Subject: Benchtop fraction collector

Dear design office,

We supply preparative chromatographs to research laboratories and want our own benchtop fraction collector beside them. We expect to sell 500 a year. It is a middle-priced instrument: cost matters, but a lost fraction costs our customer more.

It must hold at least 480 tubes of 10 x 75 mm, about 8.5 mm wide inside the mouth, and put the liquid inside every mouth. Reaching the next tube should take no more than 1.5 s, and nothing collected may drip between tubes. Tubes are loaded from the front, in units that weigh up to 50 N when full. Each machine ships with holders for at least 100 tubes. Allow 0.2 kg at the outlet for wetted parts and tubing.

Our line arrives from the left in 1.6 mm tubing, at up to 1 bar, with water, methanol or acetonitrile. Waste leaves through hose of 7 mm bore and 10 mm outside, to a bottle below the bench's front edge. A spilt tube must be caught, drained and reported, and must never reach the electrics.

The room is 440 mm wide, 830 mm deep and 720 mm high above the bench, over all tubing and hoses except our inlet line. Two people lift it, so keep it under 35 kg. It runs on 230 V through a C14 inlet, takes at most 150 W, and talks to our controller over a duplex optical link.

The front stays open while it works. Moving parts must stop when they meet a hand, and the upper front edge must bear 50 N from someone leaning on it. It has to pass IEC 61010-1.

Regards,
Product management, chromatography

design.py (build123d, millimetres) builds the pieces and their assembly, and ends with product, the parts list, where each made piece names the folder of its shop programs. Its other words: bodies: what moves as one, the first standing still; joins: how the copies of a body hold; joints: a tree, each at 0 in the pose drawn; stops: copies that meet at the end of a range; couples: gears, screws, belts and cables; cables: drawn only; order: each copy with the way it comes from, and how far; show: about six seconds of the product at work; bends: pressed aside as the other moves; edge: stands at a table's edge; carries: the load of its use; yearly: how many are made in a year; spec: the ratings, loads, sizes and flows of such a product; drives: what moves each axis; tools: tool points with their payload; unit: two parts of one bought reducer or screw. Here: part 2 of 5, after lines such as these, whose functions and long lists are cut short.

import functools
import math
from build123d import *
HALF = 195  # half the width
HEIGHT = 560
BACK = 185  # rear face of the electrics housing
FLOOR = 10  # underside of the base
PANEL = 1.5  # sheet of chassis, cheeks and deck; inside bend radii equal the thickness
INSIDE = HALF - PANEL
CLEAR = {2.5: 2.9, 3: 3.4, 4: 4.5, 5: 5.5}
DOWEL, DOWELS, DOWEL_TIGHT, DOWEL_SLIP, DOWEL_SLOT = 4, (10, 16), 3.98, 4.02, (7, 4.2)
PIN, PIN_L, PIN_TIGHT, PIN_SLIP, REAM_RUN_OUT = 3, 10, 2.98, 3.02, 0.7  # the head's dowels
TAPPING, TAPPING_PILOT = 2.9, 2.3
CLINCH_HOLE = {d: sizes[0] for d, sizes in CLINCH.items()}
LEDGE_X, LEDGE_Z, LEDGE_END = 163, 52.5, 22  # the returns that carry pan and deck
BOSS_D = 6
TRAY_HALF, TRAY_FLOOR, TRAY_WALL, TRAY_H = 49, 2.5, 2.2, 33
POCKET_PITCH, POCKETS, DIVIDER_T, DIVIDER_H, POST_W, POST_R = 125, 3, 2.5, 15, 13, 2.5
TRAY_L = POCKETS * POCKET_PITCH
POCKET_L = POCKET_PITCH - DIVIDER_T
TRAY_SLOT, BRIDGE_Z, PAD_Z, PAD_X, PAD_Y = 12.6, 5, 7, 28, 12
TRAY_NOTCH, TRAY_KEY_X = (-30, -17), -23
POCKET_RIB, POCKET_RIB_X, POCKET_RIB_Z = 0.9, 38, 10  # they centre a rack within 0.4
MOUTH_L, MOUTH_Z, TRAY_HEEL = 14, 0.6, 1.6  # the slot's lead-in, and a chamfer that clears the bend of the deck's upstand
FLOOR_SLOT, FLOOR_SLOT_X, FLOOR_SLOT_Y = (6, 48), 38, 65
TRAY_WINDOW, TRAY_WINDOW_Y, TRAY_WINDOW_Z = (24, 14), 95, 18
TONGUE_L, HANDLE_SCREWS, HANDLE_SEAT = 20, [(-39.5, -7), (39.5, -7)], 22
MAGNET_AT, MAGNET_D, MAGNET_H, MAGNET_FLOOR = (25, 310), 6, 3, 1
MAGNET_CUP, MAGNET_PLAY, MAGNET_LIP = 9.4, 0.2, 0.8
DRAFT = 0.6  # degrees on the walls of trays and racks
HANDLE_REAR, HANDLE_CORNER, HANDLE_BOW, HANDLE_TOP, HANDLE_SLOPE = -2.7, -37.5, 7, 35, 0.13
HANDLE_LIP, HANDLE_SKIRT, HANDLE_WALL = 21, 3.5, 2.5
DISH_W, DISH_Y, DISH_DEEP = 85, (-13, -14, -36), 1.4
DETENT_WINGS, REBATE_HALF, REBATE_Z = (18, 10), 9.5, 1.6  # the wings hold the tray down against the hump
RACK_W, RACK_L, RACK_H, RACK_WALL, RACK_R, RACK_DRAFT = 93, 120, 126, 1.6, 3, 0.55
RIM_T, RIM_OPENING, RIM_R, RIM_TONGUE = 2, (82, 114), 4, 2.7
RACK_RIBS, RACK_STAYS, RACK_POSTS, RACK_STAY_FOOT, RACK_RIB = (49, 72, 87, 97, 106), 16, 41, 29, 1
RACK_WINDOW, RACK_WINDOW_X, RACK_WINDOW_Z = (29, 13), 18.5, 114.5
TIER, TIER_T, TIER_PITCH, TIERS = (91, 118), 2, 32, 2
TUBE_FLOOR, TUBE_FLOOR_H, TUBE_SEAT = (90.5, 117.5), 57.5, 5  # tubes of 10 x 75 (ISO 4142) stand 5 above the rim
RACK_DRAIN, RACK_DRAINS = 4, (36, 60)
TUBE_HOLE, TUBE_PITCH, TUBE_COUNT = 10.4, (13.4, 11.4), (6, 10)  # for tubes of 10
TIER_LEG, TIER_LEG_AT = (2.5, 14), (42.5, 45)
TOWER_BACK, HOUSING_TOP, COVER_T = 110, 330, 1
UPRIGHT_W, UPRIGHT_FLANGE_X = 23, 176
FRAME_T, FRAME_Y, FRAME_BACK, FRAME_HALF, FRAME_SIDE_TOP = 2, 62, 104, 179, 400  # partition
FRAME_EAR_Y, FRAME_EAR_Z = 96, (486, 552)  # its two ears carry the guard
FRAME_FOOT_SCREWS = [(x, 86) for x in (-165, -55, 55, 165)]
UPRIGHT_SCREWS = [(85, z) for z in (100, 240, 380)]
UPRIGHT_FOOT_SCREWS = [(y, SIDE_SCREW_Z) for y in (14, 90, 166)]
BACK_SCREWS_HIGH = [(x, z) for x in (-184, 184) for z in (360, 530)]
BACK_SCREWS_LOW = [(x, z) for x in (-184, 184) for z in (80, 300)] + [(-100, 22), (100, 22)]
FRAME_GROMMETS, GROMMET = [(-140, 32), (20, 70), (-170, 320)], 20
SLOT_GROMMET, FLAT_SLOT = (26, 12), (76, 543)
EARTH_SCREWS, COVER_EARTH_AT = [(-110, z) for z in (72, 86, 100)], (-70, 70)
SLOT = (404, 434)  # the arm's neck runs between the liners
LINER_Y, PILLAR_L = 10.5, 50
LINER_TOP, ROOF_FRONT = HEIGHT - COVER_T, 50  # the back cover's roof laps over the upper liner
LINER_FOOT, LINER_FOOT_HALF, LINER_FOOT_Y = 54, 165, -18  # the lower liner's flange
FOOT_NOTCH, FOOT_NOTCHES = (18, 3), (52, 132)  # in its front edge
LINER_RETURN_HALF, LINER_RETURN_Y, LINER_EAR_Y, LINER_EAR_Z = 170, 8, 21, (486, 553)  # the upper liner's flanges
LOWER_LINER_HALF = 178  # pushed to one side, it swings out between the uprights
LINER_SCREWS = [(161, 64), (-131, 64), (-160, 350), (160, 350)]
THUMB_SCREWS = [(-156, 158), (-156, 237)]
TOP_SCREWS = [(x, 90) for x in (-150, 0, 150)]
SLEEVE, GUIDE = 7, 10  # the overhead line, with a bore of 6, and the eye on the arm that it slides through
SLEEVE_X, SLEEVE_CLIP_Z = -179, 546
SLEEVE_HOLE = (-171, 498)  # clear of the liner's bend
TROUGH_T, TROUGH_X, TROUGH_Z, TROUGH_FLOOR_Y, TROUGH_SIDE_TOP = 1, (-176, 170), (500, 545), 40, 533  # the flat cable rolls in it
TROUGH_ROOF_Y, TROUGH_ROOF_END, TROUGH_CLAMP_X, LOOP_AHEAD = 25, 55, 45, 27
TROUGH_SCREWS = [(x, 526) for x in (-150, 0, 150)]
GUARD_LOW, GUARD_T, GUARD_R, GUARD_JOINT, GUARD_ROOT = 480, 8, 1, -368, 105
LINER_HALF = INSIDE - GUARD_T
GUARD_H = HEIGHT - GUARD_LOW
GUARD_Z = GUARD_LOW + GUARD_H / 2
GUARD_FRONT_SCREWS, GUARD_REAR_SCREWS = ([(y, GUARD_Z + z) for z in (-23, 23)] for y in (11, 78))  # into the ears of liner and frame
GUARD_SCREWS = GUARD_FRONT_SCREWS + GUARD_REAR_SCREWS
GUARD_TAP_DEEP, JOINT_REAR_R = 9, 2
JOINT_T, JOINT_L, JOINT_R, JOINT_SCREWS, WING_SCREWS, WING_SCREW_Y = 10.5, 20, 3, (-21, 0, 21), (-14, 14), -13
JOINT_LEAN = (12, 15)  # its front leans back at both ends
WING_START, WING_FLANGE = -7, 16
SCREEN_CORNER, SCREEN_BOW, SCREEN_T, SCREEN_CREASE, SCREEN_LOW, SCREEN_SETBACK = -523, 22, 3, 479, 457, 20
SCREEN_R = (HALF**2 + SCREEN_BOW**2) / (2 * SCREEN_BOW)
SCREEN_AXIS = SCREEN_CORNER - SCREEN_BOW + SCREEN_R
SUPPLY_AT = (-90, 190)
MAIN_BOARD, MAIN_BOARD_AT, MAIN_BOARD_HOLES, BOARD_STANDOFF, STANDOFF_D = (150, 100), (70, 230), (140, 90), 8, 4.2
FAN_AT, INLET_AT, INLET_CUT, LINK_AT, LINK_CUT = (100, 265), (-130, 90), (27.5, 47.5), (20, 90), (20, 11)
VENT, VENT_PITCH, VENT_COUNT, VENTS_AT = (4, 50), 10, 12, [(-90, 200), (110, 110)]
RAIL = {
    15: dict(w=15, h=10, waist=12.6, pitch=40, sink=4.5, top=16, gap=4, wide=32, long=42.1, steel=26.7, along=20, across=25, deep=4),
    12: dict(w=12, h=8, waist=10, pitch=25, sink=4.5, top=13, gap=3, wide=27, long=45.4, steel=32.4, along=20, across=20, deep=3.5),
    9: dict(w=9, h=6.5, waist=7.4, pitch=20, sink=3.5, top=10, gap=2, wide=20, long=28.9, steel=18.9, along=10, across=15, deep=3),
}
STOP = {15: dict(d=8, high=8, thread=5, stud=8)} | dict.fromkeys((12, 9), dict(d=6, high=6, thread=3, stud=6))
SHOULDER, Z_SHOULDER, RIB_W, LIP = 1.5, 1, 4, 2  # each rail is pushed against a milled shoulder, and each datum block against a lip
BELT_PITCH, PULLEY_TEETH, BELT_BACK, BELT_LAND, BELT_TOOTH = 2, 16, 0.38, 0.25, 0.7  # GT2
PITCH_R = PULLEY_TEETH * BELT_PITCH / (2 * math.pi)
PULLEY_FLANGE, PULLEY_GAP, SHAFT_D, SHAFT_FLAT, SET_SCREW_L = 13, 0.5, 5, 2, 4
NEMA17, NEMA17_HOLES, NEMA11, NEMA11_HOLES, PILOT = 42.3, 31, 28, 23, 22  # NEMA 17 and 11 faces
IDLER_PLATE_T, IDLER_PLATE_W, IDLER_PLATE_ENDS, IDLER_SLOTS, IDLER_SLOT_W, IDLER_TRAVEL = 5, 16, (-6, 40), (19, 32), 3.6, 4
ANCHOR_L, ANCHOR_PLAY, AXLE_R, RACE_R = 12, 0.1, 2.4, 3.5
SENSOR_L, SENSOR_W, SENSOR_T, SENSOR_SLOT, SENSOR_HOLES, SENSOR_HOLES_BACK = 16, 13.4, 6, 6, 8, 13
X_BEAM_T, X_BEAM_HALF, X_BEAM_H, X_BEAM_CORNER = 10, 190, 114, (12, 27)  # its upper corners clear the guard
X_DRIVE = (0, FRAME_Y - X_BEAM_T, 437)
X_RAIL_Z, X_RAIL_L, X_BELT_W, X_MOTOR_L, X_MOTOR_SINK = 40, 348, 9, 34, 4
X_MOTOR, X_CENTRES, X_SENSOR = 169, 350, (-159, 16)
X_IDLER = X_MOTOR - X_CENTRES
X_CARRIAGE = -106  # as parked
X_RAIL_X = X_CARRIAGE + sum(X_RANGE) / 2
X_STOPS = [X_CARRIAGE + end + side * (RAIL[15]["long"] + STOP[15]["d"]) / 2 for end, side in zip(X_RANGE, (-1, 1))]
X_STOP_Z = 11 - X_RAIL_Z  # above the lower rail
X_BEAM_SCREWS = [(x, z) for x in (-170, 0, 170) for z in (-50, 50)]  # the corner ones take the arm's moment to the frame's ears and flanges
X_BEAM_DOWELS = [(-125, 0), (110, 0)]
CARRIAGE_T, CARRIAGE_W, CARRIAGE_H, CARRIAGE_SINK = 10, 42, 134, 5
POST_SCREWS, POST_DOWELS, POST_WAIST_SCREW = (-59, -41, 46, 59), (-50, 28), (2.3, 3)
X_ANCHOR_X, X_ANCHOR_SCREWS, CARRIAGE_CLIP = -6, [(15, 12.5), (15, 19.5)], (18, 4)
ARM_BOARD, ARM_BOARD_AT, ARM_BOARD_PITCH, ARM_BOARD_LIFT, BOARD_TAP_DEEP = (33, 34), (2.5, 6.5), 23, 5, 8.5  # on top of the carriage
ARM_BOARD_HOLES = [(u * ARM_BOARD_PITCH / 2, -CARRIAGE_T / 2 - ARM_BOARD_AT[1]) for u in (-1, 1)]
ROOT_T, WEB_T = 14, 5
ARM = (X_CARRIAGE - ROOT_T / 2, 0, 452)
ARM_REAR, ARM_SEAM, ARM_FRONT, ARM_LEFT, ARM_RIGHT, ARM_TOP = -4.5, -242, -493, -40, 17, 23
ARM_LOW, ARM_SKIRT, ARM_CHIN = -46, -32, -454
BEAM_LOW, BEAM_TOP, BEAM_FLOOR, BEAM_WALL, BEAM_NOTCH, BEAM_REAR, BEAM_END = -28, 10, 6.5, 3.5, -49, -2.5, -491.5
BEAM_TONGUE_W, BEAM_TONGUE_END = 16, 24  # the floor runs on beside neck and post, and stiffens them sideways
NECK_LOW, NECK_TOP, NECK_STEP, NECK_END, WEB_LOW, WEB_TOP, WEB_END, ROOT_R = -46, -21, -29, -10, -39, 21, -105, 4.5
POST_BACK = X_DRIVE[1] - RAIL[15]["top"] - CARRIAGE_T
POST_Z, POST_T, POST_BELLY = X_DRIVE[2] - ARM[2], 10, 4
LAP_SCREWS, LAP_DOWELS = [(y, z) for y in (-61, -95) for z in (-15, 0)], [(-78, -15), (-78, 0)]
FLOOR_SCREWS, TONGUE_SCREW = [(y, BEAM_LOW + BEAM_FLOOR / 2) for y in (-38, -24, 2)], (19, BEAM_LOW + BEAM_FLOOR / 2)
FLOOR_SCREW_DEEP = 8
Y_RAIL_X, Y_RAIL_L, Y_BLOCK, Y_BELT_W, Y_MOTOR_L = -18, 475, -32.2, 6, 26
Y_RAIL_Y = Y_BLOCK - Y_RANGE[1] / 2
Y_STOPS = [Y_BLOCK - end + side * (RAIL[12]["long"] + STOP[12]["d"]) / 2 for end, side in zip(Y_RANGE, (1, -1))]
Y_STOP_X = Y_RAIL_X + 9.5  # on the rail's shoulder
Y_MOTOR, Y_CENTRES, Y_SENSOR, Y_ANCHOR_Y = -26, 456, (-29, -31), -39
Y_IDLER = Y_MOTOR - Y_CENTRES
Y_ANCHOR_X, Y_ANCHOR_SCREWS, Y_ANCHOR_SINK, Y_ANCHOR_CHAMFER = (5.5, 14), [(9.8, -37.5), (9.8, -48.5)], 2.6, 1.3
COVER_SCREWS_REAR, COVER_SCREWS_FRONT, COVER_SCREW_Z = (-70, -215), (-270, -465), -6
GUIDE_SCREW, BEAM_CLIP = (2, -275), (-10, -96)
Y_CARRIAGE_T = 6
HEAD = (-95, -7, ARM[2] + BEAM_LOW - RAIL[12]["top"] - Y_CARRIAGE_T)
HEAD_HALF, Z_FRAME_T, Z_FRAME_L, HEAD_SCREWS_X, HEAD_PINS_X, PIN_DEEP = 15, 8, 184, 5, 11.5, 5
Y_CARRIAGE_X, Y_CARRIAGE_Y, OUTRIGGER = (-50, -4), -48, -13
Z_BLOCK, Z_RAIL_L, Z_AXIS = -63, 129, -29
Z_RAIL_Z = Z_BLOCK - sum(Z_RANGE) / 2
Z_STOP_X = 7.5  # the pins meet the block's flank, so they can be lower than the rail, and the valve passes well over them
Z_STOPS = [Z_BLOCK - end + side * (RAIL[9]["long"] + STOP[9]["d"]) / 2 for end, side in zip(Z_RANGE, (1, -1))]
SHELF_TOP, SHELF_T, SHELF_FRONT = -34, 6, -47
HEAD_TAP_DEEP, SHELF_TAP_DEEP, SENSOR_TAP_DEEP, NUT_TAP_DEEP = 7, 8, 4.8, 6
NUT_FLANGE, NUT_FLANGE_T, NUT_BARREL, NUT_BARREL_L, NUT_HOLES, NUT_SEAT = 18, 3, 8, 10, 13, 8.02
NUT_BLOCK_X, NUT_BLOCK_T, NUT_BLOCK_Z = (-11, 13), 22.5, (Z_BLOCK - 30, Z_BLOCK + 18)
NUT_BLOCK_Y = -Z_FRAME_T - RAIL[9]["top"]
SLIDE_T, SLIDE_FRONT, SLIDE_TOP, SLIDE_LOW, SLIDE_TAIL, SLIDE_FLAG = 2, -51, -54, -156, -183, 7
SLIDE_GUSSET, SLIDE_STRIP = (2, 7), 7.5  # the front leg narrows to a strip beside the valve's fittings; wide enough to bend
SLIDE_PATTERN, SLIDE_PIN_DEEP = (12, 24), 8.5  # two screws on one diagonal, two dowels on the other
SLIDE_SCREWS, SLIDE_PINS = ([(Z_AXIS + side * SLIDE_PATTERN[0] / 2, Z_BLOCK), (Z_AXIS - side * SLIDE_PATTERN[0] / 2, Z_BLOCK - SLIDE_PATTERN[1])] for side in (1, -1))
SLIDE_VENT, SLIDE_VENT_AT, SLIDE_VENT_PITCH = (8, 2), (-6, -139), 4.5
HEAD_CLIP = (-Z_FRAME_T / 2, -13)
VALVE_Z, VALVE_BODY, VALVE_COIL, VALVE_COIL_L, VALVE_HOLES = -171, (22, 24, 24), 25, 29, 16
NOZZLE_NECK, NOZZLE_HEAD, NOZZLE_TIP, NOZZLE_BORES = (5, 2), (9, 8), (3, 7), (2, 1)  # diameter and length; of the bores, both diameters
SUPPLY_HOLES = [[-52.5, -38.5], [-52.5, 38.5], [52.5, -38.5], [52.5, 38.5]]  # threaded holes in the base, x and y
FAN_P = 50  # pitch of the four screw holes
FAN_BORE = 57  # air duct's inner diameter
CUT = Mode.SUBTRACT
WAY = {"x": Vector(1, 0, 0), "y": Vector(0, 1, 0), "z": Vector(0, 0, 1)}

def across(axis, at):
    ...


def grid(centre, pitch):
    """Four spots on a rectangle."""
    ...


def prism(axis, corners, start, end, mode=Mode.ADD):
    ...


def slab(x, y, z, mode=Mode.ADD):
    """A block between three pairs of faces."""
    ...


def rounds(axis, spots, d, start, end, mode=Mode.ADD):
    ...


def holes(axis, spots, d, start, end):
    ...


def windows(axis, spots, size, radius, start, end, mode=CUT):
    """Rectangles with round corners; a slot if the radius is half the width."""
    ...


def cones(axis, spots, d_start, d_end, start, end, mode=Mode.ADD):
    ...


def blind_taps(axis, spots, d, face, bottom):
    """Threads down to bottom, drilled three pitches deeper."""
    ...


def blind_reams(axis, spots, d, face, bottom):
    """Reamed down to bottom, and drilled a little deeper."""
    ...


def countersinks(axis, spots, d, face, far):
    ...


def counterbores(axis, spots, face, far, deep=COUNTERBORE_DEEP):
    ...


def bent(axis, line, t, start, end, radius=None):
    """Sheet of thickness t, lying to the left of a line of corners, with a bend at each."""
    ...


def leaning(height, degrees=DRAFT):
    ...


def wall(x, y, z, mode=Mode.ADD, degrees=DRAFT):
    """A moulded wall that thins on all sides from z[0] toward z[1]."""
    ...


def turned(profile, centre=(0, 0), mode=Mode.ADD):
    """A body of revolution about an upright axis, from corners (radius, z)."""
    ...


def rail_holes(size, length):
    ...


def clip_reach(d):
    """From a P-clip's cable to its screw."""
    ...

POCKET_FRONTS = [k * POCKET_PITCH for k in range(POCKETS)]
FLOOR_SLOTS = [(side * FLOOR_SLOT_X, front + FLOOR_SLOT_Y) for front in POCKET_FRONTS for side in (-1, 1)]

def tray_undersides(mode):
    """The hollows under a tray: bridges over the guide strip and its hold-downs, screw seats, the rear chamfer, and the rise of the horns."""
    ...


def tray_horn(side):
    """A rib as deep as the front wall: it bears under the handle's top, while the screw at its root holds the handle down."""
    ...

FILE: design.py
def pocket_ribs(face, way):
    """Two ribs on an end of a pocket, with a lead-in on top."""
    for x in (-POCKET_RIB_X, POCKET_RIB_X):
        ends, lean = (face - way * 1.2, face + way * POCKET_RIB), leaning(POCKET_RIB_Z - TRAY_FLOOR)
        wall((x - 1.5, x + 1.5), ends, (TRAY_FLOOR, POCKET_RIB_Z))
        wall((x - 1.5 + lean, x + 1.5 - lean), (min(ends) + lean, max(ends) - lean), (POCKET_RIB_Z, DIVIDER_H - 1), degrees=13)


def magnet_cup(staked):
    """As moulded its rim stands straight; as staked the same plastic lies over the magnet."""
    outer, seat, top = MAGNET_CUP / 2, (MAGNET_D + MAGNET_PLAY) / 2, MAGNET_FLOOR + MAGNET_H
    mouth = seat - MAGNET_LIP
    rim = top + MAGNET_LIP * (1 if staked else (outer**2 - mouth**2) / (outer**2 - seat**2))
    rounds("z", [MAGNET_AT], MAGNET_CUP, TRAY_FLOOR, rim)
    cones("z", [MAGNET_AT], 2 * seat - 0.1, 2 * seat, MAGNET_FLOOR, top, CUT)
    holes("z", [MAGNET_AT], 2 * (mouth if staked else seat), top, rim)


def tray_windows(side, reach, mode):
    spots = [(front + TRAY_WINDOW_Y, TRAY_WINDOW_Z) for front in POCKET_FRONTS]
    windows("x", spots, TRAY_WINDOW, 2, side * (TRAY_HALF - TRAY_WALL), side * reach, mode)


def make_tray(staked=True):
    inner = TRAY_HALF - TRAY_WALL
    with BuildPart() as tray:
        wall((-TRAY_HALF, TRAY_HALF), (-DIVIDER_T, TRAY_L), (0, TRAY_H))
        wall((-inner, inner), (0, TRAY_L - DIVIDER_T), (TRAY_FLOOR, TRAY_H), CUT, -DRAFT)
        wall((POST_W - TRAY_HALF, TRAY_HALF - POST_W), (TRAY_L - 5, TRAY_L + 5), (DIVIDER_H, TRAY_H), CUT, -2)
        fillet([e for e in tray.edges().group_by(Axis.Z)[-1] if e.length < DIVIDER_T], POST_R)
        wall(TRAY_NOTCH, (TRAY_L - 5, TRAY_L + 5), (TRAY_FLOOR, TRAY_H), CUT, -2)
        for front in POCKET_FRONTS[:-1]:
            wall((-inner - 1, inner + 1), (front + POCKET_L, front + POCKET_PITCH), (TRAY_FLOOR, DIVIDER_H))
            wall((TRAY_KEY_X - 5, TRAY_KEY_X + 5), (front + POCKET_L - 0.7, front + POCKET_L + 1), (TRAY_FLOOR, DIVIDER_H - 4))
        wall((4 - TRAY_HALF, TRAY_HALF - 4), (-TONGUE_L, -1), (0, TRAY_FLOOR), degrees=2)
        for side in (-1, 1):
            add(tray_horn(side))
        cones("z", HANDLE_SCREWS, 11.4, 10.6, TRAY_FLOOR, HANDLE_SEAT)
        magnet_cup(staked)
        for front in POCKET_FRONTS:
            cones("z", grid((0, front + POCKET_L / 2), (2 * PAD_X, POCKET_L - 2 * PAD_Y)), 3, 2.4, TRAY_FLOOR, PAD_Z)
            pocket_ribs(front, 1)
            pocket_ribs(front + POCKET_L, -1)
        windows("z", FLOOR_SLOTS, FLOOR_SLOT, 3, 0, TRAY_FLOOR)
        mouth = TRAY_L - DIVIDER_T - 0.5
        slot = [(TRAY_SLOT / 2, 0), (TRAY_SLOT / 2, mouth - MOUTH_L), (REBATE_HALF, mouth)]
        prism("z", slot + [(-x, y) for x, y in slot[::-1]], 0, TRAY_FLOOR, CUT)
        prism("x", [(0, TRAY_FLOOR), (0, REBATE_Z), (mouth - MOUTH_L, REBATE_Z), (mouth, MOUTH_Z), (mouth, TRAY_FLOOR)], -REBATE_HALF, REBATE_HALF, CUT)  # leaves two lips
        tray_undersides(CUT)
        holes("z", HANDLE_SCREWS, CLEAR[3], 0, HANDLE_SEAT)
        for side in (-1, 1):
            tray_windows(side, TRAY_HALF, CUT)
    return tray.part


def handle_top(y):
    return HANDLE_TOP + (y - HANDLE_REAR) * HANDLE_SLOPE


def handle_ceiling(y):
    return handle_top(y) - HANDLE_WALL - 0.5


def handle_body(inset):
    """The handle as a solid down to z = 0, or the room inside it, which is open at the rear."""
    def plan(z):
        d = inset + leaning(z, 1) - leaning(HANDLE_SKIRT, 1)
        side, rear = TRAY_HALF - d, HANDLE_REAR - (leaning(z, 1) if not inset else -1)
        with BuildSketch() as sketch:
            with BuildLine():
                Polyline((-side, HANDLE_CORNER + d), (-side, rear), (side, rear), (side, HANDLE_CORNER + d))
                ThreePointArc((side, HANDLE_CORNER + d), (0, HANDLE_CORNER - HANDLE_BOW + d), (-side, HANDLE_CORNER + d))
            make_face()
        return across("z", z) * sketch.face()

    with BuildPart() as body:
        loft([plan(0), plan(HANDLE_TOP + 1)], ruled=True)
        top = handle_ceiling if inset else handle_top
        prism("x", [(0, top(0)), (-50, top(-50)), (-50, 50), (0, 50)], -2 * TRAY_HALF, 2 * TRAY_HALF, CUT)
        if not inset:
            fillet([e for e in body.edges() if e.bounding_box().min.Z > HANDLE_LIP and e.center().Y < HANDLE_REAR - 2], 1.5)
            back, deep, out = DISH_Y
            prism("x", [(back, handle_top(back)), (deep, handle_top(deep) - DISH_DEEP), (out, handle_top(out)), (out, 50), (back, 50)], -DISH_W / 2, DISH_W / 2, CUT)
    return body.part


def under_handle(y=(-50, 0), low=0, mode=Mode.ADD):
    """All that lies under the handle's lower edge, which rises toward the front for the fingers."""
    front, rear = y
    prism("x", [(rear, low), (rear, HANDLE_SKIRT), (-TONGUE_L, HANDLE_SKIRT), (HANDLE_CORNER + 3, HANDLE_LIP), (front, HANDLE_LIP), (front, low)], -2 * TRAY_HALF, 2 * TRAY_HALF, mode)


def make_handle():
    with BuildPart() as handle:
        add(handle_body(0))
        add(handle_body(HANDLE_WALL), mode=CUT)
        under_handle(mode=CUT)
        top = handle_top(HANDLE_SCREWS[0][1]) - HANDLE_WALL + 0.2
        cones("z", HANDLE_SCREWS, BOSS_D, BOSS_D + 2 * leaning(top - HANDLE_SEAT), HANDLE_SEAT, top)
        cones("z", HANDLE_SCREWS, TAPPING_PILOT + 0.1, TAPPING_PILOT - 0.1, HANDLE_SEAT, HANDLE_SEAT + 8.5, CUT)
    return handle.part


def rack_plan(z, inset):
    grow = 2 * (leaning(z, RACK_DRAFT) - inset)
    with BuildSketch() as sketch:
        RectangleRounded(RACK_W + grow, RACK_L + grow, max(RACK_R + grow / 2, 1))
    return across("z", z) * sketch.face()


def rack_body(inset):
    """The rack's box as a solid, or the room inside it."""
    with BuildPart() as body:
        loft([rack_plan(inset, inset), rack_plan(RACK_H, inset)], ruled=True)
    return body.part


def make_rack_box():
    span = RACK_W / 2 - RACK_R - 1
    with BuildPart() as box:
        add(rack_body(0))
        for z in RACK_RIBS:
            slab((-span, span), (-RACK_L, RACK_L), (z - 0.6, z + 0.6))
        for place, top in ((RACK_STAYS, RACK_RIBS[-1]), (RACK_POSTS, RACK_H - RIM_TONGUE)):
            for x in (-place, place):
                slab((x - 0.5, x + 0.5), (-RACK_L, RACK_L), (RACK_STAY_FOOT, top))
        crest = [(side * (RACK_L / 2 + RACK_RIB + leaning(z, RACK_DRAFT)), z) for side, z in ((-1, 0), (1, 0), (1, RACK_H), (-1, RACK_H))]
        prism("x", crest, -RACK_W, RACK_W, Mode.INTERSECT)
        add(rack_body(RACK_WALL), mode=CUT)
        windows("y", [(side * RACK_WINDOW_X, RACK_WINDOW_Z) for side in (-1, 1)], RACK_WINDOW, 3, -RACK_L, RACK_L)
        holes("z", grid((0, 0), RACK_DRAINS), RACK_DRAIN, 0, RACK_WALL)
    return box.part


def make_rack_rim():
    """Shares the box's origin; its tongue locates it, and it lifts off so that tiers and floor come out for washing."""
    with BuildPart() as rim:
        extrude(rack_plan(RACK_H, 0), amount=RIM_T, dir=WAY["z"])
        extrude(rack_plan(RACK_H, RACK_WALL + 0.1), amount=RIM_TONGUE, dir=-WAY["z"])
        extrude(rack_plan(RACK_H, 2 * RACK_WALL), amount=RIM_TONGUE, dir=-WAY["z"], mode=CUT)
        windows("z", [(0, 0)], RIM_OPENING, RIM_R, RACK_H, RACK_H + RIM_T)
    return rim.part


def rack_plate(size, hole, high):
    """The plate's top lies on z = 0; its four legs stand on what is below."""
    windows("z", [(0, 0)], size, 2, -TIER_T, 0, Mode.ADD)
    with BuildSketch() as tubes:
        with GridLocations(*TUBE_PITCH, *TUBE_COUNT):
            Circle(hole / 2)
    extrude(tubes.sketch, amount=-TIER_T, mode=CUT)
    for x, y in grid((0, 0), (2 * TIER_LEG_AT[0], 2 * TIER_LEG_AT[1])):
        wall((x - TIER_LEG[0] / 2, x + TIER_LEG[0] / 2), (y - TIER_LEG[1] / 2, y + TIER_LEG[1] / 2), (-TIER_T, -high))


def make_rack_tier():
    with BuildPart() as tier:
        rack_plate(TIER, TUBE_HOLE, TIER_PITCH)
    return tier.part


def make_rack_floor():
    """Each tube's round bottom centres itself in a seat."""
    with BuildPart() as floor:
        rack_plate(TUBE_FLOOR, TUBE_SEAT, TUBE_FLOOR_H)
    return floor.part


# ---------------------------------------------------------------- tower and guard
def on_frame(spots):
    """Spots of the X beam, on the rear frame."""
    return [(x, z + X_DRIVE[2]) for x, z in spots]


SUPPLY_SCREWS = [(SUPPLY_AT[0] + v, SUPPLY_AT[1] + u) for u, v in SUPPLY_HOLES]


def make_rear_frame():
    web, low, top, motor = (FRAME_Y, FRAME_Y + FRAME_T), FLOOR + PANEL, LINER_TOP - PANEL, NEMA17 / 2 + 4
    with BuildPart() as frame:
        bent("x", [(FRAME_BACK, top), (FRAME_Y, top), (FRAME_Y, low), (FRAME_BACK, low)], FRAME_T, -FRAME_HALF, FRAME_HALF)
        for half, back, ends in ((INSIDE, FRAME_BACK, (LEDGE_Z + 2, FRAME_SIDE_TOP)), (LINER_HALF, FRAME_EAR_Y, FRAME_EAR_Z)):
            bent("z", [(-half, back), (-half, FRAME_Y), (half, FRAME_Y), (half, back)], FRAME_T, *ends)
        z0, z1, x0 = X_DRIVE[2] - motor, X_DRIVE[2] + motor, X_MOTOR - motor
        prism("y", [(HALF, z0), (x0, z0, 3), (x0, z1, 3), (HALF, z1)], *web, CUT)
        holes("y", on_frame(X_BEAM_SCREWS), CLEAR[5], *web)
        holes("y", on_frame(X_BEAM_DOWELS[:1]), DOWEL_SLIP, *web)
        windows("y", on_frame(X_BEAM_DOWELS[1:]), DOWEL_SLOT, DOWEL, *web)  # the second dowel only levels the beam
        holes("y", on_frame(X_IDLER_SCREWS), CLEAR[4], *web)  # room for the screws' tips
        holes("y", LINER_SCREWS + THUMB_SCREWS + TROUGH_SCREWS, CLINCH_HOLE[3], *web)
        holes("y", EARTH_SCREWS, CLINCH_HOLE[4], *web)
        holes("y", FRAME_GROMMETS, GROMMET, *web)
        windows("y", [FLAT_SLOT], SLOT_GROMMET, GROMMET, *web)
        holes("y", SUPPLY_SCREWS, CLEAR[3], *web)
        holes("y", grid(MAIN_BOARD_AT, MAIN_BOARD_HOLES), STANDOFF_D, *web)
        holes("x", UPRIGHT_SCREWS + GUARD_REAR_SCREWS, CLINCH_HOLE[4], -HALF, HALF)
        holes("z", FRAME_FOOT_SCREWS, CLINCH_HOLE[4], low, low + FRAME_T)
        holes("z", TOP_SCREWS, CLINCH_HOLE[3], top - FRAME_T, top)
    return frame.part


TROUGH_CLAMP = (TROUGH_CLAMP_X, POST_BACK + CARRIAGE_T / 2)


def make_cable_trough():
    """The flat cable lies against its roof, rolls over, and comes back above its floor."""
    low, top = TROUGH_Z
    with BuildPart() as trough:
        bent("x", [(TROUGH_FLOOR_Y, low), (FRAME_Y, low), (FRAME_Y, TROUGH_SIDE_TOP)], TROUGH_T, *TROUGH_X)
        bent("x", [(FRAME_Y, TROUGH_SIDE_TOP), (FRAME_Y, top), (TROUGH_ROOF_Y, top)], TROUGH_T, TROUGH_X[0], TROUGH_ROOF_END)
        holes("y", TROUGH_SCREWS, CLEAR[3], FRAME_Y - TROUGH_T, FRAME_Y)
        holes("z", [TROUGH_CLAMP], CLINCH_HOLE[3], top - TROUGH_T, top)
    return trough.part


def make_right_upright():
    bend, high, low = 2 * PANEL, TOWER_BACK - COVER_T, BACK - COVER_T
    with BuildPart() as upright:
        prism("x", [(bend + 1, FLOOR), (low - bend - 1, FLOOR), (low - bend - 1, HOUSING_TOP - 0.5), (high - bend - 1, HOUSING_TOP - 0.5, 2), (high - bend - 1, HEIGHT), (bend + 1, HEIGHT)], INSIDE, HALF)
        bent("z", [(HALF - UPRIGHT_W, 0), (HALF, 0), (HALF, 20)], PANEL, LEDGE_Z + 2, GUARD_LOW - 0.5)
        bent("z", [(HALF, high - 20), (HALF, high), (UPRIGHT_FLANGE_X, high)], PANEL, HOUSING_TOP + 6, HEIGHT - 3)
        bent("z", [(HALF, low - 20), (HALF, low), (UPRIGHT_FLANGE_X, low)], PANEL, LEDGE_Z, HOUSING_TOP - 4)
        holes("x", UPRIGHT_SCREWS + GUARD_SCREWS, CLEAR[4], INSIDE, HALF)
        holes("x", UPRIGHT_FOOT_SCREWS, CLEAR[3], INSIDE, HALF)
        holes("y", BACK_SCREWS_HIGH, CLINCH_HOLE[3], high - PANEL, high)
        holes("y", BACK_SCREWS_LOW, CLINCH_HOLE[3], low - PANEL, low)
    return upright.part


def make_left_upright():
    with BuildPart() as upright:
        mirror(make_right_upright(), about=Plane.YZ)
    return upright.part


def make_back_cover():
    high, low = (TOWER_BACK - COVER_T, TOWER_BACK), (BACK - COVER_T, BACK)
    with BuildPart() as cover:
        bent("x", [(BACK, FLOOR + 2), (BACK, HOUSING_TOP + COVER_T), (TOWER_BACK, HOUSING_TOP + COVER_T), (TOWER_BACK, HEIGHT - 3)], COVER_T, -HALF, HALF)
        bent("x", [(TOWER_BACK, GUARD_Z), (TOWER_BACK, HEIGHT), (ROOF_FRONT, HEIGHT)], COVER_T, 0.5 - LINER_HALF, LINER_HALF - 0.5)
        holes("z", TOP_SCREWS, CLEAR[3], LINER_TOP, HEIGHT)
        holes("y", BACK_SCREWS_HIGH, CLEAR[3], *high)
        holes("y", BACK_SCREWS_LOW, CLEAR[3], *low)
        windows("y", [(x + (k - (VENT_COUNT - 1) / 2) * VENT_PITCH, z) for x, z in VENTS_AT for k in range(VENT_COUNT)], VENT, 2, *low)
        for k in range(-3, 4):  # the fan's grille
            windows("y", [(FAN_AT[0] + 7 * k, FAN_AT[1])], (VENT[0], round(2 * math.sqrt((FAN_BORE / 2) ** 2 - (7 * k) ** 2))), 2, *low)
        holes("y", grid(FAN_AT, (FAN_P, FAN_P)) + [COVER_EARTH_AT], CLEAR[4], *low)
        windows("y", [INLET_AT], INLET_CUT, 0.5, *low)  # IEC 60320 C14 inlet with switch
        windows("y", [LINK_AT], LINK_CUT, 0.5, *low)
    return cover.part


def make_lower_liner():
    face = (LINER_Y, LINER_Y + PANEL)
    with BuildPart() as liner:
        slab((-LOWER_LINER_HALF, LOWER_LINER_HALF), face, (LINER_FOOT + 3 * PANEL, SLOT[0]))
        bent("x", [(LINER_FOOT_Y, LINER_FOOT), (face[1], LINER_FOOT), (face[1], SLOT[0])], PANEL, -LINER_FOOT_HALF, LINER_FOOT_HALF)
        holes("y", LINER_SCREWS + THUMB_SCREWS, CLEAR[3], *face)
        windows("z", [(x, LINER_FOOT_Y) for x in FOOT_NOTCHES], (FOOT_NOTCH[0], 2 * FOOT_NOTCH[1]), 1, LINER_FOOT, LINER_FOOT + PANEL)
    return liner.part


SLEEVE_CLIP = (SLEEVE_X + clip_reach(SLEEVE), SLEEVE_CLIP_Z)

def make_upper_liner():
    """A return stiffens its lower edge. Its two ears are screwed to the guard's sides, which set its place and which it braces."""
    face, flat, (low, high) = (-PANEL, 0), LINER_HALF - 3 * PANEL, LINER_EAR_Z
    with BuildPart() as liner:
        bent("x", [(FRAME_BACK, LINER_TOP), (-PANEL, LINER_TOP), (-PANEL, GUARD_LOW)], PANEL, -flat, flat)
        slab((0.5 - LINER_HALF, LINER_HALF - 0.5), (2 * PANEL, FRAME_BACK), (LINER_TOP - PANEL, LINER_TOP))
        bent("z", [(-LINER_HALF, LINER_EAR_Y), (-LINER_HALF, -PANEL), (LINER_HALF, -PANEL), (LINER_HALF, LINER_EAR_Y)], PANEL, low, high)
        slab((-LINER_HALF, LINER_HALF), face, (SLOT[1] + 3 * PANEL, low - 2))
        bent("x", [(-PANEL, GUARD_LOW), (-PANEL, SLOT[1]), (LINER_RETURN_Y, SLOT[1])], PANEL, -LINER_RETURN_HALF, LINER_RETURN_HALF)
        holes("z", TOP_SCREWS, CLEAR[3], LINER_TOP - PANEL, LINER_TOP)
        holes("x", GUARD_FRONT_SCREWS, CLINCH_HOLE[4], -HALF, HALF)
        holes("y", [SLEEVE_CLIP], CLINCH_HOLE[3], *face)
        windows("y", [SLEEVE_HOLE], SLOT_GROMMET[::-1], GROMMET, *face)
    return liner.part


GUARD_SIDE_HOLES = [(y, z - GUARD_Z) for y, z in GUARD_SCREWS]


def make_guard_side():
    """Built as the right one, about the middle of its outer face's height, at the upright."""
    with BuildPart() as side:
        windows("y", [(-GUARD_T / 2, 0)], (GUARD_T, GUARD_H), GUARD_R, GUARD_JOINT, GUARD_ROOT, Mode.ADD)
        holes("x", GUARD_SIDE_HOLES, CLEAR[4], -GUARD_T, 0)
        blind_taps("y", [(-GUARD_T / 2, z) for z in JOINT_SCREWS], 3, GUARD_JOINT, GUARD_JOINT + GUARD_TAP_DEEP)
    return side.part


def joint_front():
    """The corners of a guard joint's front edge in (y, z), from the top down."""
    upper = [(JOINT_LEAN[0] - JOINT_L, GUARD_H / 2), (-JOINT_L, GUARD_H / 2 - JOINT_LEAN[1])]
    return upper + [(y, -z) for y, z in upper[::-1]]


def make_guard_joint():
    """Built about the middle of its outer rear edge."""
    with BuildPart() as joint:
        prism("x", [(0, GUARD_H / 2), *joint_front(), (0, -GUARD_H / 2)], -JOINT_T, 0)
        fillet([e for e in joint.edges().group_by(Axis.X)[0] if e.center().Y < JOINT_LEAN[0] - JOINT_L], JOINT_R)
        fillet(joint.edges().filter_by(Axis.Z).group_by(Axis.Y)[-1].sort_by(Axis.X)[0], JOINT_REAR_R)
        counterbores("y", [(-GUARD_T / 2, z) for z in JOINT_SCREWS], -JOINT_L, 0)
        holes("x", [(WING_SCREW_Y, z) for z in WING_SCREWS], 3, -JOINT_T, 0)
    return joint.part


def make_guard_wing():
    """Shares the joint's origin; its flange lies in the curve of the smoked front."""
    def screen(x):
        return (x - INSIDE, SCREEN_AXIS - math.sqrt((SCREEN_R - SCREEN_T) ** 2 - x * x) - GUARD_JOINT)

    with BuildPart() as wing:
        bent("z", [screen(HALF - WING_FLANGE), screen(HALF), (PANEL, WING_START)], PANEL, 1 - GUARD_H / 2, GUARD_H / 2 - 1)
        holes("x", [(WING_SCREW_Y, z) for z in WING_SCREWS], CLEAR[3], 0, PANEL)
    return wing.part


def screen_drum(inset, beyond=0):
    """All that lies behind the smoked front's face, or inset from it."""
    slope, low = SCREEN_SETBACK / (SCREEN_CREASE - SCREEN_LOW), SCREEN_LOW - beyond
    radius, crease = SCREEN_R - inset, SCREEN_CREASE + inset * math.tan(math.atan(slope) / 2)
    with BuildPart() as drum:
        turned([(0, low), (radius - slope * (crease - low), low), (radius, crease, 2 * SCREEN_T - inset), (radius, HEIGHT + beyond), (0, HEIGHT + beyond)], (0, SCREEN_AXIS))
    return drum.part


def make_smoked_front():
    with BuildPart() as front:
        add(screen_drum(0))
        add(screen_drum(SCREEN_T), mode=CUT)
        slab((-HALF, HALF), (2 * SCREEN_CORNER, 0), (SCREEN_LOW, HEIGHT), Mode.INTERSECT)
    return front.part


# ---------------------------------------------------------------- X drive
X_RAIL_SCREWS = [(X_RAIL_X + x, z) for z in (-X_RAIL_Z, X_RAIL_Z) for x in rail_holes(15, X_RAIL_L)]
X_BLOCK_SCREWS = [s for z in (-X_RAIL_Z, X_RAIL_Z) for s in grid((0, z), (RAIL[15]["along"], RAIL[15]["across"]))]
X_MOTOR_SCREWS = grid((X_MOTOR, 0), (NEMA17_HOLES, NEMA17_HOLES))
X_SENSOR_SCREWS = [(X_SENSOR[0] - SENSOR_HOLES_BACK, X_SENSOR[1] + v * SENSOR_HOLES / 2) for v in (-1, 1)]
X_IDLER_SCREWS = [(X_IDLER + s, 0) for s in IDLER_SLOTS]
X_STOP_PINS = [(x, X_STOP_Z) for x in X_STOPS]
ARM_BOARD_SCREWS = [(ARM_BOARD_AT[0] + u, ARM_BOARD_AT[1] + v) for u, v in ARM_BOARD_HOLES]


def make_x_beam():
    with BuildPart() as beam:
        side = [(X_BEAM_HALF, -X_BEAM_H / 2), (X_BEAM_HALF, X_BEAM_H / 2 - X_BEAM_CORNER[1]), (X_BEAM_HALF - X_BEAM_CORNER[0], X_BEAM_H / 2)]
        prism("y", side + [(-x, z) for x, z in side[::-1]], 0, X_BEAM_T)
        edge = X_RAIL_Z - RAIL[15]["w"] / 2
        for way in (-1, 1):
            slab((X_RAIL_X - X_RAIL_L / 2, X_RAIL_X + X_RAIL_L / 2), (-SHOULDER, 0), (way * (edge - RIB_W), way * edge))
        end, half = X_IDLER + IDLER_PLATE_ENDS[1] + 7, IDLER_PLATE_W / 2 + 0.1
        prism("y", [(-X_BEAM_HALF, -half), (end, -half, 4.5), (end, half, 4.5), (-X_BEAM_HALF, half)], 0, IDLER_PLATE_T, CUT)
        holes("y", [(X_MOTOR, 0)], PILOT + 0.1, 0, X_BEAM_T)
        counterbores("y", X_MOTOR_SCREWS, 0, X_BEAM_T, X_MOTOR_SINK)
        holes("y", X_RAIL_SCREWS + X_SENSOR_SCREWS + X_IDLER_SCREWS, 3, 0, X_BEAM_T)
        holes("y", X_STOP_PINS, STOP[15]["thread"], 0, X_BEAM_T)
        holes("y", X_BEAM_SCREWS, 5, 0, X_BEAM_T)
        holes("y", X_BEAM_DOWELS, DOWEL_TIGHT, 0, X_BEAM_T)
    return beam.part


def make_x_carriage():
    """Built about the middle of the face that lies on the blocks; its lip hangs on the upper one."""
    with BuildPart() as carriage:
        windows("y", [(0, 0)], (CARRIAGE_W, CARRIAGE_H), 3, -CARRIAGE_T, LIP, Mode.ADD)
        slab((-CARRIAGE_W, CARRIAGE_W), (0, LIP), (-CARRIAGE_H, X_RAIL_Z + RAIL[15]["wide"] / 2), CUT)
        counterbores("y", X_BLOCK_SCREWS + X_ANCHOR_SCREWS, -CARRIAGE_T, 0, CARRIAGE_SINK)
        holes("y", [(0, z) for z in POST_SCREWS], 5, -CARRIAGE_T, LIP)
        holes("y", [POST_WAIST_SCREW], 4, -CARRIAGE_T, 0)
        holes("y", [(0, z) for z in POST_DOWELS], DOWEL_TIGHT, -CARRIAGE_T, 0)
        holes("y", [CARRIAGE_CLIP], 3, -CARRIAGE_T, 0)
        blind_taps("z", ARM_BOARD_SCREWS, 3, CARRIAGE_H / 2, CARRIAGE_H / 2 - BOARD_TAP_DEEP)
    return carriage.part


def make_idler_plate():
    """The idler's axle stands on the origin; two slots let it tension the belt."""
    with BuildPart() as plate:
        start, end = IDLER_PLATE_ENDS
        windows("z", [((start + end) / 2, 0)], (end - start, IDLER_PLATE_W), 2, -IDLER_PLATE_T, 0, Mode.ADD)
        holes("z", [(0, 0)], 3, -IDLER_PLATE_T, 0)
        windows("z", [(s, 0) for s in IDLER_SLOTS], (IDLER_SLOT_W + IDLER_TRAVEL, IDLER_SLOT_W), 2, -IDLER_PLATE_T, 0)
    return plate.part


def belt_teeth(start, end, side, play=0):
    """The toothed inner edge of a straight run of belt; side 1 is the upper run."""
    land, tip = side * (PITCH_R - BELT_LAND - play), side * (PITCH_R - BELT_LAND - BELT_TOOTH - play)
    middles = [start + (k + 0.5) * BELT_PITCH for k in range(round((end - start) / BELT_PITCH))]
    return [p for m in middles for p in ((m - 0.6 - play, land), (m - 0.3 - play, tip), (m + 0.3 + play, tip), (m + 0.6 + play, land))]


def belt_slot(middle, first_tooth, side):
    """The toothed slot of an anchor, in step with the belt's teeth."""
    start = first_tooth + BELT_PITCH * math.floor((middle - ANCHOR_L / 2 - first_tooth) / BELT_PITCH - 1)
    end, back = start + ANCHOR_L + 3 * BELT_PITCH, side * (PITCH_R + BELT_BACK + ANCHOR_PLAY)
    return belt_teeth(start, end, side, ANCHOR_PLAY) + [(end - 0.37, back), (start + 0.37, back)]


def belt_middle(width):
    """From the face of the motor's plate to the middle of the belt."""
    return PULLEY_GAP + 1 + (width + 1) / 2


def make_x_anchor():
    """Shares the carriage's origin: a toothed jaw on the upper run, the home flag, and a foot whose screws lie beside the arm."""
    x = (X_ANCHOR_X - ANCHOR_L / 2, X_ANCHOR_X + ANCHOR_L / 2)
    belt = RAIL[15]["top"] - belt_middle(X_BELT_W)
    tip = RAIL[15]["top"] - 1
    with BuildPart() as anchor:
        slab((x[0] + 3, X_ANCHOR_SCREWS[0][0] + 4.5), (0, 11), (X_ANCHOR_SCREWS[0][1] - 3.5, X_ANCHOR_SCREWS[1][1] + 3.5))
        slab(x, (0, tip), (PITCH_R - 3, X_SENSOR[1] + 2))
        slab(x, (tip - 1, tip), (0, PITCH_R), CUT)  # passes over the idler plate's screws
        slab((x[0] - 6, x[0]), (tip - 3.5, tip), (X_SENSOR[1] - 1, X_SENSOR[1] + 1))
        prism("y", belt_slot(X_ANCHOR_X, X_IDLER - X_CARRIAGE, 1), belt - X_BELT_W / 2 - 0.1, tip, CUT)
        holes("y", X_ANCHOR_SCREWS, TAPPING_PILOT, 0, 9.5)
    return anchor.part


# ---------------------------------------------------------------- arm
Y_MOTOR_SCREWS = grid((Y_MOTOR, 0), (NEMA17_HOLES, NEMA17_HOLES))
Y_SENSOR_SCREWS = [(Y_SENSOR[0] + SENSOR_HOLES_BACK, Y_SENSOR[1] + v * SENSOR_HOLES / 2) for v in (-1, 1)]
Y_IDLER_SCREWS = [(Y_IDLER + s, 0) for s in IDLER_SLOTS]
Y_RAIL_SCREWS = [(Y_RAIL_X, Y_RAIL_Y + y) for y in rail_holes(12, Y_RAIL_L)]
Y_STOP_PINS = [(Y_STOP_X, y) for y in Y_STOPS]
BEAM_LEFT, BEAM_SHOULDER, POST_FRONT = ARM_LEFT + COVER_T, Y_RAIL_X + RAIL[12]["w"] / 2, POST_BACK - POST_T - POST_BELLY


def on_post(spots):
    """Spots of the X carriage, in the arm's frame."""
    return [(x + ROOT_T / 2, z + POST_Z) for x, z in spots]


ROOT_SCREWS, ROOT_DOWELS, ROOT_WAIST_SCREW = on_post((0, z) for z in POST_SCREWS), on_post((0, z) for z in POST_DOWELS), on_post([POST_WAIST_SCREW])


def root_corners():
    """Side view of the root: post, neck and motor web."""
    front, belly, low, top = POST_BACK - POST_T, POST_FRONT, POST_Z - CARRIAGE_H / 2, POST_Z + CARRIAGE_H / 2
    return [(POST_BACK, low), (POST_BACK, top), (front, top), (front, WEB_TOP + 1, ROOT_R), (belly, WEB_TOP - 3), (belly, NECK_TOP, ROOT_R), (ARM_REAR, NECK_TOP, ROOT_R), (ARM_REAR, WEB_TOP),
            (BEAM_NOTCH, WEB_TOP), (BEAM_NOTCH - WEB_TOP + BEAM_TOP, BEAM_TOP, ROOT_R), (WEB_END, BEAM_TOP, 3), (WEB_END, BEAM_LOW, 3), (BEAM_NOTCH - BEAM_LOW + WEB_LOW, BEAM_LOW, ROOT_R), (BEAM_NOTCH, WEB_LOW),
            (ARM_REAR, WEB_LOW, ROOT_R), (ARM_REAR, NECK_LOW), (front, NECK_LOW, ROOT_R), (front, low)]


def make_arm_root():
    with BuildPart() as root:
        prism("x", root_corners(), 0, ROOT_T)
        slab((WEB_T, ROOT_T), (WEB_END, NECK_END), (WEB_LOW, WEB_TOP), CUT)
        prism("x", [(NECK_END, NECK_STEP), (POST_FRONT, NECK_STEP, ROOT_R), (POST_FRONT, WEB_TOP), (NECK_END, WEB_TOP)], WEB_T, ROOT_T, CUT)  # the harness passes over this step
        holes("x", [(Y_MOTOR, 0)], PILOT + 0.1, 0, WEB_T)
        countersinks("x", Y_MOTOR_SCREWS + FLOOR_SCREWS, 3, WEB_T, 0)
        countersinks("x", [TONGUE_SCREW], 3, ROOT_T, 0)
        countersinks("x", LAP_SCREWS, 5, WEB_T, 0)
        holes("x", LAP_DOWELS, DOWEL_SLIP, 0, WEB_T)
        holes("x", Y_SENSOR_SCREWS, 3, 0, WEB_T)
        holes("y", ROOT_SCREWS, CLEAR[5], POST_BACK, POST_FRONT)
        holes("y", ROOT_WAIST_SCREW, CLEAR[4], POST_BACK, POST_FRONT)
        holes("y", ROOT_DOWELS, DOWEL_SLIP, POST_BACK, POST_FRONT)
    return root.part


def beam_section():
    """Outline and hollow of the arm's extrusion, in (x, z)."""
    left, right, low, top = BEAM_LEFT + BEAM_WALL, -BEAM_FLOOR, BEAM_LOW + BEAM_FLOOR, BEAM_TOP - BEAM_WALL
    under = [(BEAM_LEFT, BEAM_LOW), (BEAM_SHOULDER, BEAM_LOW), (BEAM_SHOULDER, BEAM_LOW - SHOULDER), (0, BEAM_LOW - SHOULDER)]
    return under + [(0, BEAM_TOP), (BEAM_LEFT, BEAM_TOP)], [(left, low), (right, low), (right, top), (left, top)]


def make_arm_beam():
    floor, top = (BEAM_LOW, BEAM_LOW + BEAM_FLOOR), (BEAM_TOP, BEAM_TOP - BEAM_WALL)
    with BuildPart() as beam:
        for corners, mode in zip(beam_section(), (Mode.ADD, CUT)):
            prism("y", corners, BEAM_TONGUE_END, BEAM_END, mode)
        slab((BEAM_LEFT, 0), (BEAM_TONGUE_END, BEAM_NOTCH), (floor[1], BEAM_TOP), CUT)  # room for the motor
        prism("z", [(BEAM_LEFT, BEAM_REAR), (-BEAM_TONGUE_W, BEAM_REAR, ROOT_R), (-BEAM_TONGUE_W, BEAM_TONGUE_END), (BEAM_LEFT, BEAM_TONGUE_END)], *floor, CUT)
        holes("z", Y_RAIL_SCREWS, 3, *floor)
        holes("z", Y_STOP_PINS, STOP[12]["thread"], BEAM_LOW - SHOULDER, floor[1])
        holes("z", [BEAM_CLIP], 3, *top)
        holes("x", LAP_SCREWS, 5, 0, -BEAM_FLOOR)
        holes("x", LAP_DOWELS, DOWEL_TIGHT, 0, -BEAM_FLOOR)
        holes("x", Y_IDLER_SCREWS, 3, 0, -BEAM_FLOOR)
        blind_taps("x", FLOOR_SCREWS + [TONGUE_SCREW], 3, 0, -FLOOR_SCREW_DEEP)
        holes("x", [(y, COVER_SCREW_Z) for y in COVER_SCREWS_REAR + COVER_SCREWS_FRONT], 3, BEAM_LEFT, BEAM_LEFT + BEAM_WALL)
    return beam.part


def arm_cover_section(start, end, screws):
    bent("y", [(ARM_RIGHT, ARM_SKIRT), (ARM_RIGHT, ARM_TOP), (ARM_LEFT, ARM_TOP), (ARM_LEFT, ARM_LOW)], COVER_T, start, end)
    holes("x", [(y, COVER_SCREW_Z) for y in screws], CLEAR[3], ARM_LEFT, BEAM_LEFT)


def make_rear_arm_cover():
    with BuildPart() as cover:
        arm_cover_section(ARM_REAR, ARM_SEAM + 0.3, COVER_SCREWS_REAR)
    return cover.part


def make_front_arm_cover():
    bend, right = 2 * COVER_T + 0.3, (ARM_RIGHT - COVER_T, ARM_RIGHT)
    with BuildPart() as cover:
        arm_cover_section(ARM_SEAM - 0.3, ARM_FRONT + bend, COVER_SCREWS_FRONT)
        bent("x", [(ARM_SEAM - 20, ARM_TOP), (ARM_FRONT, ARM_TOP), (ARM_FRONT, ARM_LOW)], COVER_T, ARM_LEFT + bend, ARM_RIGHT - bend)
        # face and skirts reach out to close the corners
        prism("y", [(ARM_LEFT, ARM_TOP - 4), (ARM_RIGHT, ARM_TOP - 4), (ARM_RIGHT, ARM_LOW, 2), (ARM_LEFT, ARM_LOW, 2)], ARM_FRONT, ARM_FRONT + COVER_T)
        edge = ARM_FRONT + COVER_T + 0.3
        prism("x", [(edge, ARM_TOP - 4), (ARM_CHIN, ARM_TOP - 4), (ARM_CHIN, ARM_LOW, 2), (edge, ARM_LOW)], *right)
        slab((ARM_LEFT, BEAM_LEFT), (edge, edge + 5), (ARM_LOW, ARM_TOP - 4))
        holes("z", [GUIDE_SCREW], CLINCH_HOLE[3], ARM_TOP - COVER_T, ARM_TOP)
    return cover.part


def make_y_anchor():
    """Built in the arm's frame: a foot, a toothed jaw on the lower run, and the home flag."""
    y, low = (Y_ANCHOR_Y - ANCHOR_L / 2, Y_ANCHOR_Y + ANCHOR_L / 2), BEAM_LOW - RAIL[12]["top"]
    with BuildPart() as anchor:
        prism("x", [(y[1], low), (y[1], 3 - PITCH_R), (y[0], 3 - PITCH_R), (y[0], low + 20), (Y_ANCHOR_SCREWS[1][1] - 5, low + 10), (Y_ANCHOR_SCREWS[1][1] - 5, low)], *Y_ANCHOR_X)
        chamfer(anchor.edges().filter_by(Axis.Y).group_by(Axis.Z)[-1].sort_by(Axis.X)[0], Y_ANCHOR_CHAMFER)  # passes the idler plate's screws
        slab((WEB_T + 1.5, WEB_T + SENSOR_T - 1), (y[1], Y_SENSOR[0] + 5), (Y_SENSOR[1] - 1, Y_SENSOR[1] + 1))
        prism("x", belt_slot(Y_ANCHOR_Y, Y_IDLER, -1), WEB_T + belt_middle(Y_BELT_W) - Y_BELT_W / 2 - 0.1, Y_ANCHOR_X[1], CUT)
        holes("z", Y_ANCHOR_SCREWS, TAPPING_PILOT, low, low + 8)
    return anchor.part


# ---------------------------------------------------------------- head
def on_head(spots):
    """Spots (x, y) of the arm, in the head's frame."""
    return [(x + ARM[0] - HEAD[0], y + ARM[1] - HEAD[1]) for x, y in spots]


Y_BLOCK_SCREWS = on_head(grid((Y_RAIL_X, Y_BLOCK), (RAIL[12]["across"], RAIL[12]["along"])))
Z_FRAME_TOP_SCREWS, Z_FRAME_TOP_PINS = ([(u * x, -Z_FRAME_T / 2) for u in (-1, 1)] for x in (HEAD_SCREWS_X, HEAD_PINS_X))
Z_RAIL_SCREWS = [(0, Z_RAIL_Z + z) for z in rail_holes(9, Z_RAIL_L)]
Z_STOP_PINS = [(Z_STOP_X, z) for z in Z_STOPS]
Z_BLOCK_SCREWS = grid((0, Z_BLOCK), (RAIL[9]["across"], RAIL[9]["along"]))
Z_MOTOR_SCREWS = grid((0, Z_AXIS), (NEMA11_HOLES, NEMA11_HOLES))
SHELF_MIDDLE = SHELF_TOP - SHELF_T / 2
SHELF_REAR_SCREWS, SHELF_PINS = ([(u * x, SHELF_MIDDLE) for u in (-1, 1)] for x in (HEAD_SCREWS_X, HEAD_PINS_X))
Z_SENSOR_SCREWS = [(u * SENSOR_HOLES / 2, SHELF_MIDDLE) for u in (-1, 1)]
NUT_SCREWS = [(0, Z_AXIS + v * NUT_HOLES / 2) for v in (-1, 1)]
VALVE_SCREWS = [(Z_AXIS + v * VALVE_HOLES / 2, VALVE_Z) for v in (-1, 1)]


def make_y_carriage():
    (left, right), ((lip, _),) = Y_CARRIAGE_X, on_head([(Y_RAIL_X + RAIL[12]["wide"] / 2, Y_BLOCK)])
    with BuildPart() as carriage:
        prism("z", [(left, 0, 3), (left, Y_CARRIAGE_Y, 3), (right, Y_CARRIAGE_Y, 3), (right, OUTRIGGER, 4.5), (HEAD_HALF, OUTRIGGER, 2), (HEAD_HALF, 0)], 0, Y_CARRIAGE_T)
        slab((lip, lip + RIB_W), (Y_CARRIAGE_Y, 0), (Y_CARRIAGE_T, Y_CARRIAGE_T + LIP))
        counterbores("z", Y_BLOCK_SCREWS, 0, Y_CARRIAGE_T)
        counterbores("z", on_head(Y_ANCHOR_SCREWS), 0, Y_CARRIAGE_T, Y_ANCHOR_SINK)
        counterbores("z", Z_FRAME_TOP_SCREWS, Y_CARRIAGE_T, 0)
        holes("z", Z_FRAME_TOP_PINS, PIN_SLIP, 0, Y_CARRIAGE_T)
    return carriage.part


def make_z_frame():
    with BuildPart() as frame:
        slab((-HEAD_HALF, HEAD_HALF), (-Z_FRAME_T, 0), (-Z_FRAME_L, 0))
        slab((-HEAD_HALF, -RAIL[9]["w"] / 2), (-Z_FRAME_T - Z_SHOULDER, -Z_FRAME_T), (-Z_FRAME_L, Z_RAIL_Z + Z_RAIL_L / 2))
        holes("y", Z_RAIL_SCREWS + Z_STOP_PINS, 3, -Z_FRAME_T, 0)
        counterbores("y", SHELF_REAR_SCREWS, 0, -Z_FRAME_T)
        holes("y", SHELF_PINS, PIN_TIGHT, 0, -Z_FRAME_T)
        blind_taps("z", Z_FRAME_TOP_SCREWS, 3, 0, -HEAD_TAP_DEEP)
        blind_reams("z", Z_FRAME_TOP_PINS, PIN_TIGHT, 0, -PIN_DEEP)
        blind_taps("x", [HEAD_CLIP], 3, HEAD_HALF, HEAD_HALF - HEAD_TAP_DEEP)
    return frame.part


def make_motor_shelf():
    faces = (SHELF_TOP - SHELF_T, SHELF_TOP)
    with BuildPart() as shelf:
        prism("z", [(-HEAD_HALF, -Z_FRAME_T), (-HEAD_HALF, SHELF_FRONT, 2), (HEAD_HALF, SHELF_FRONT, 2), (HEAD_HALF, -Z_FRAME_T)], *faces)
        holes("z", [(0, Z_AXIS)], PILOT + 0.1, *faces)
        holes("z", Z_MOTOR_SCREWS, CLEAR[2.5], *faces)
        blind_taps("y", SHELF_REAR_SCREWS, 3, -Z_FRAME_T, -Z_FRAME_T - SHELF_TAP_DEEP)
        blind_reams("y", SHELF_PINS, PIN_SLIP, -Z_FRAME_T, -Z_FRAME_T - PIN_DEEP)
        blind_taps("y", Z_SENSOR_SCREWS, 3, SHELF_FRONT, SHELF_FRONT + SENSOR_TAP_DEEP)
    return shelf.part


def make_nut_block():
    faces = (NUT_BLOCK_Y, NUT_BLOCK_Y - NUT_BLOCK_T)
    with BuildPart() as block:
        slab(NUT_BLOCK_X, faces, NUT_BLOCK_Z)
        slab((RAIL[9]["wide"] / 2, NUT_BLOCK_X[1]), (NUT_BLOCK_Y, NUT_BLOCK_Y + LIP), NUT_BLOCK_Z)
        holes("z", [(0, Z_AXIS)], NUT_SEAT, *NUT_BLOCK_Z)
        blind_taps("z", NUT_SCREWS, 2.5, NUT_BLOCK_Z[1], NUT_BLOCK_Z[1] - NUT_TAP_DEEP)
        holes("y", Z_BLOCK_SCREWS, CLEAR[3], *faces)
        blind_taps("x", SLIDE_SCREWS, 3, NUT_BLOCK_X[1], NUT_BLOCK_X[1] - HEAD_TAP_DEEP)
        blind_reams("x", SLIDE_PINS, PIN_TIGHT, NUT_BLOCK_X[1], NUT_BLOCK_X[1] - SLIDE_PIN_DEEP)
    return block.part


def make_z_slide():
    """Its side leg is dowelled to the nut block and carries the valve; its front leg shields the screw and ends in the home flag."""
    side, front, strip = (HEAD_HALF - SLIDE_T, HEAD_HALF), (SLIDE_FRONT, SLIDE_FRONT + SLIDE_T), HEAD_HALF - SLIDE_STRIP
    with BuildPart() as slide:
        bent("z", [(1 - HEAD_HALF, SLIDE_FRONT), (HEAD_HALF, SLIDE_FRONT), (HEAD_HALF, NUT_BLOCK_Y + 2)], SLIDE_T, SLIDE_TAIL, SLIDE_TOP)
        prism("y", [(-HEAD_HALF, SLIDE_LOW), (SLIDE_GUSSET[0], SLIDE_LOW), (strip, SLIDE_LOW - SLIDE_GUSSET[1]), (strip, SLIDE_TAIL), (-HEAD_HALF, SLIDE_TAIL)], *front, CUT)
        slab((-2, 2), front, (SLIDE_TOP, SLIDE_TOP + SLIDE_FLAG))
        windows("y", [(SLIDE_VENT_AT[0], SLIDE_VENT_AT[1] + k * SLIDE_VENT_PITCH) for k in range(-2, 3)], SLIDE_VENT, 1, *front)
        holes("x", SLIDE_SCREWS + VALVE_SCREWS, CLEAR[3], *side)
        holes("x", SLIDE_PINS, PIN_SLIP, *side)
    return slide.part


def nozzle_levels():
    """Down from the port's mouth: under the neck, under the head, the tip."""
    neck = -NOZZLE_NECK[1]
    return neck, neck - NOZZLE_HEAD[1], neck - NOZZLE_HEAD[1] - NOZZLE_TIP[1]
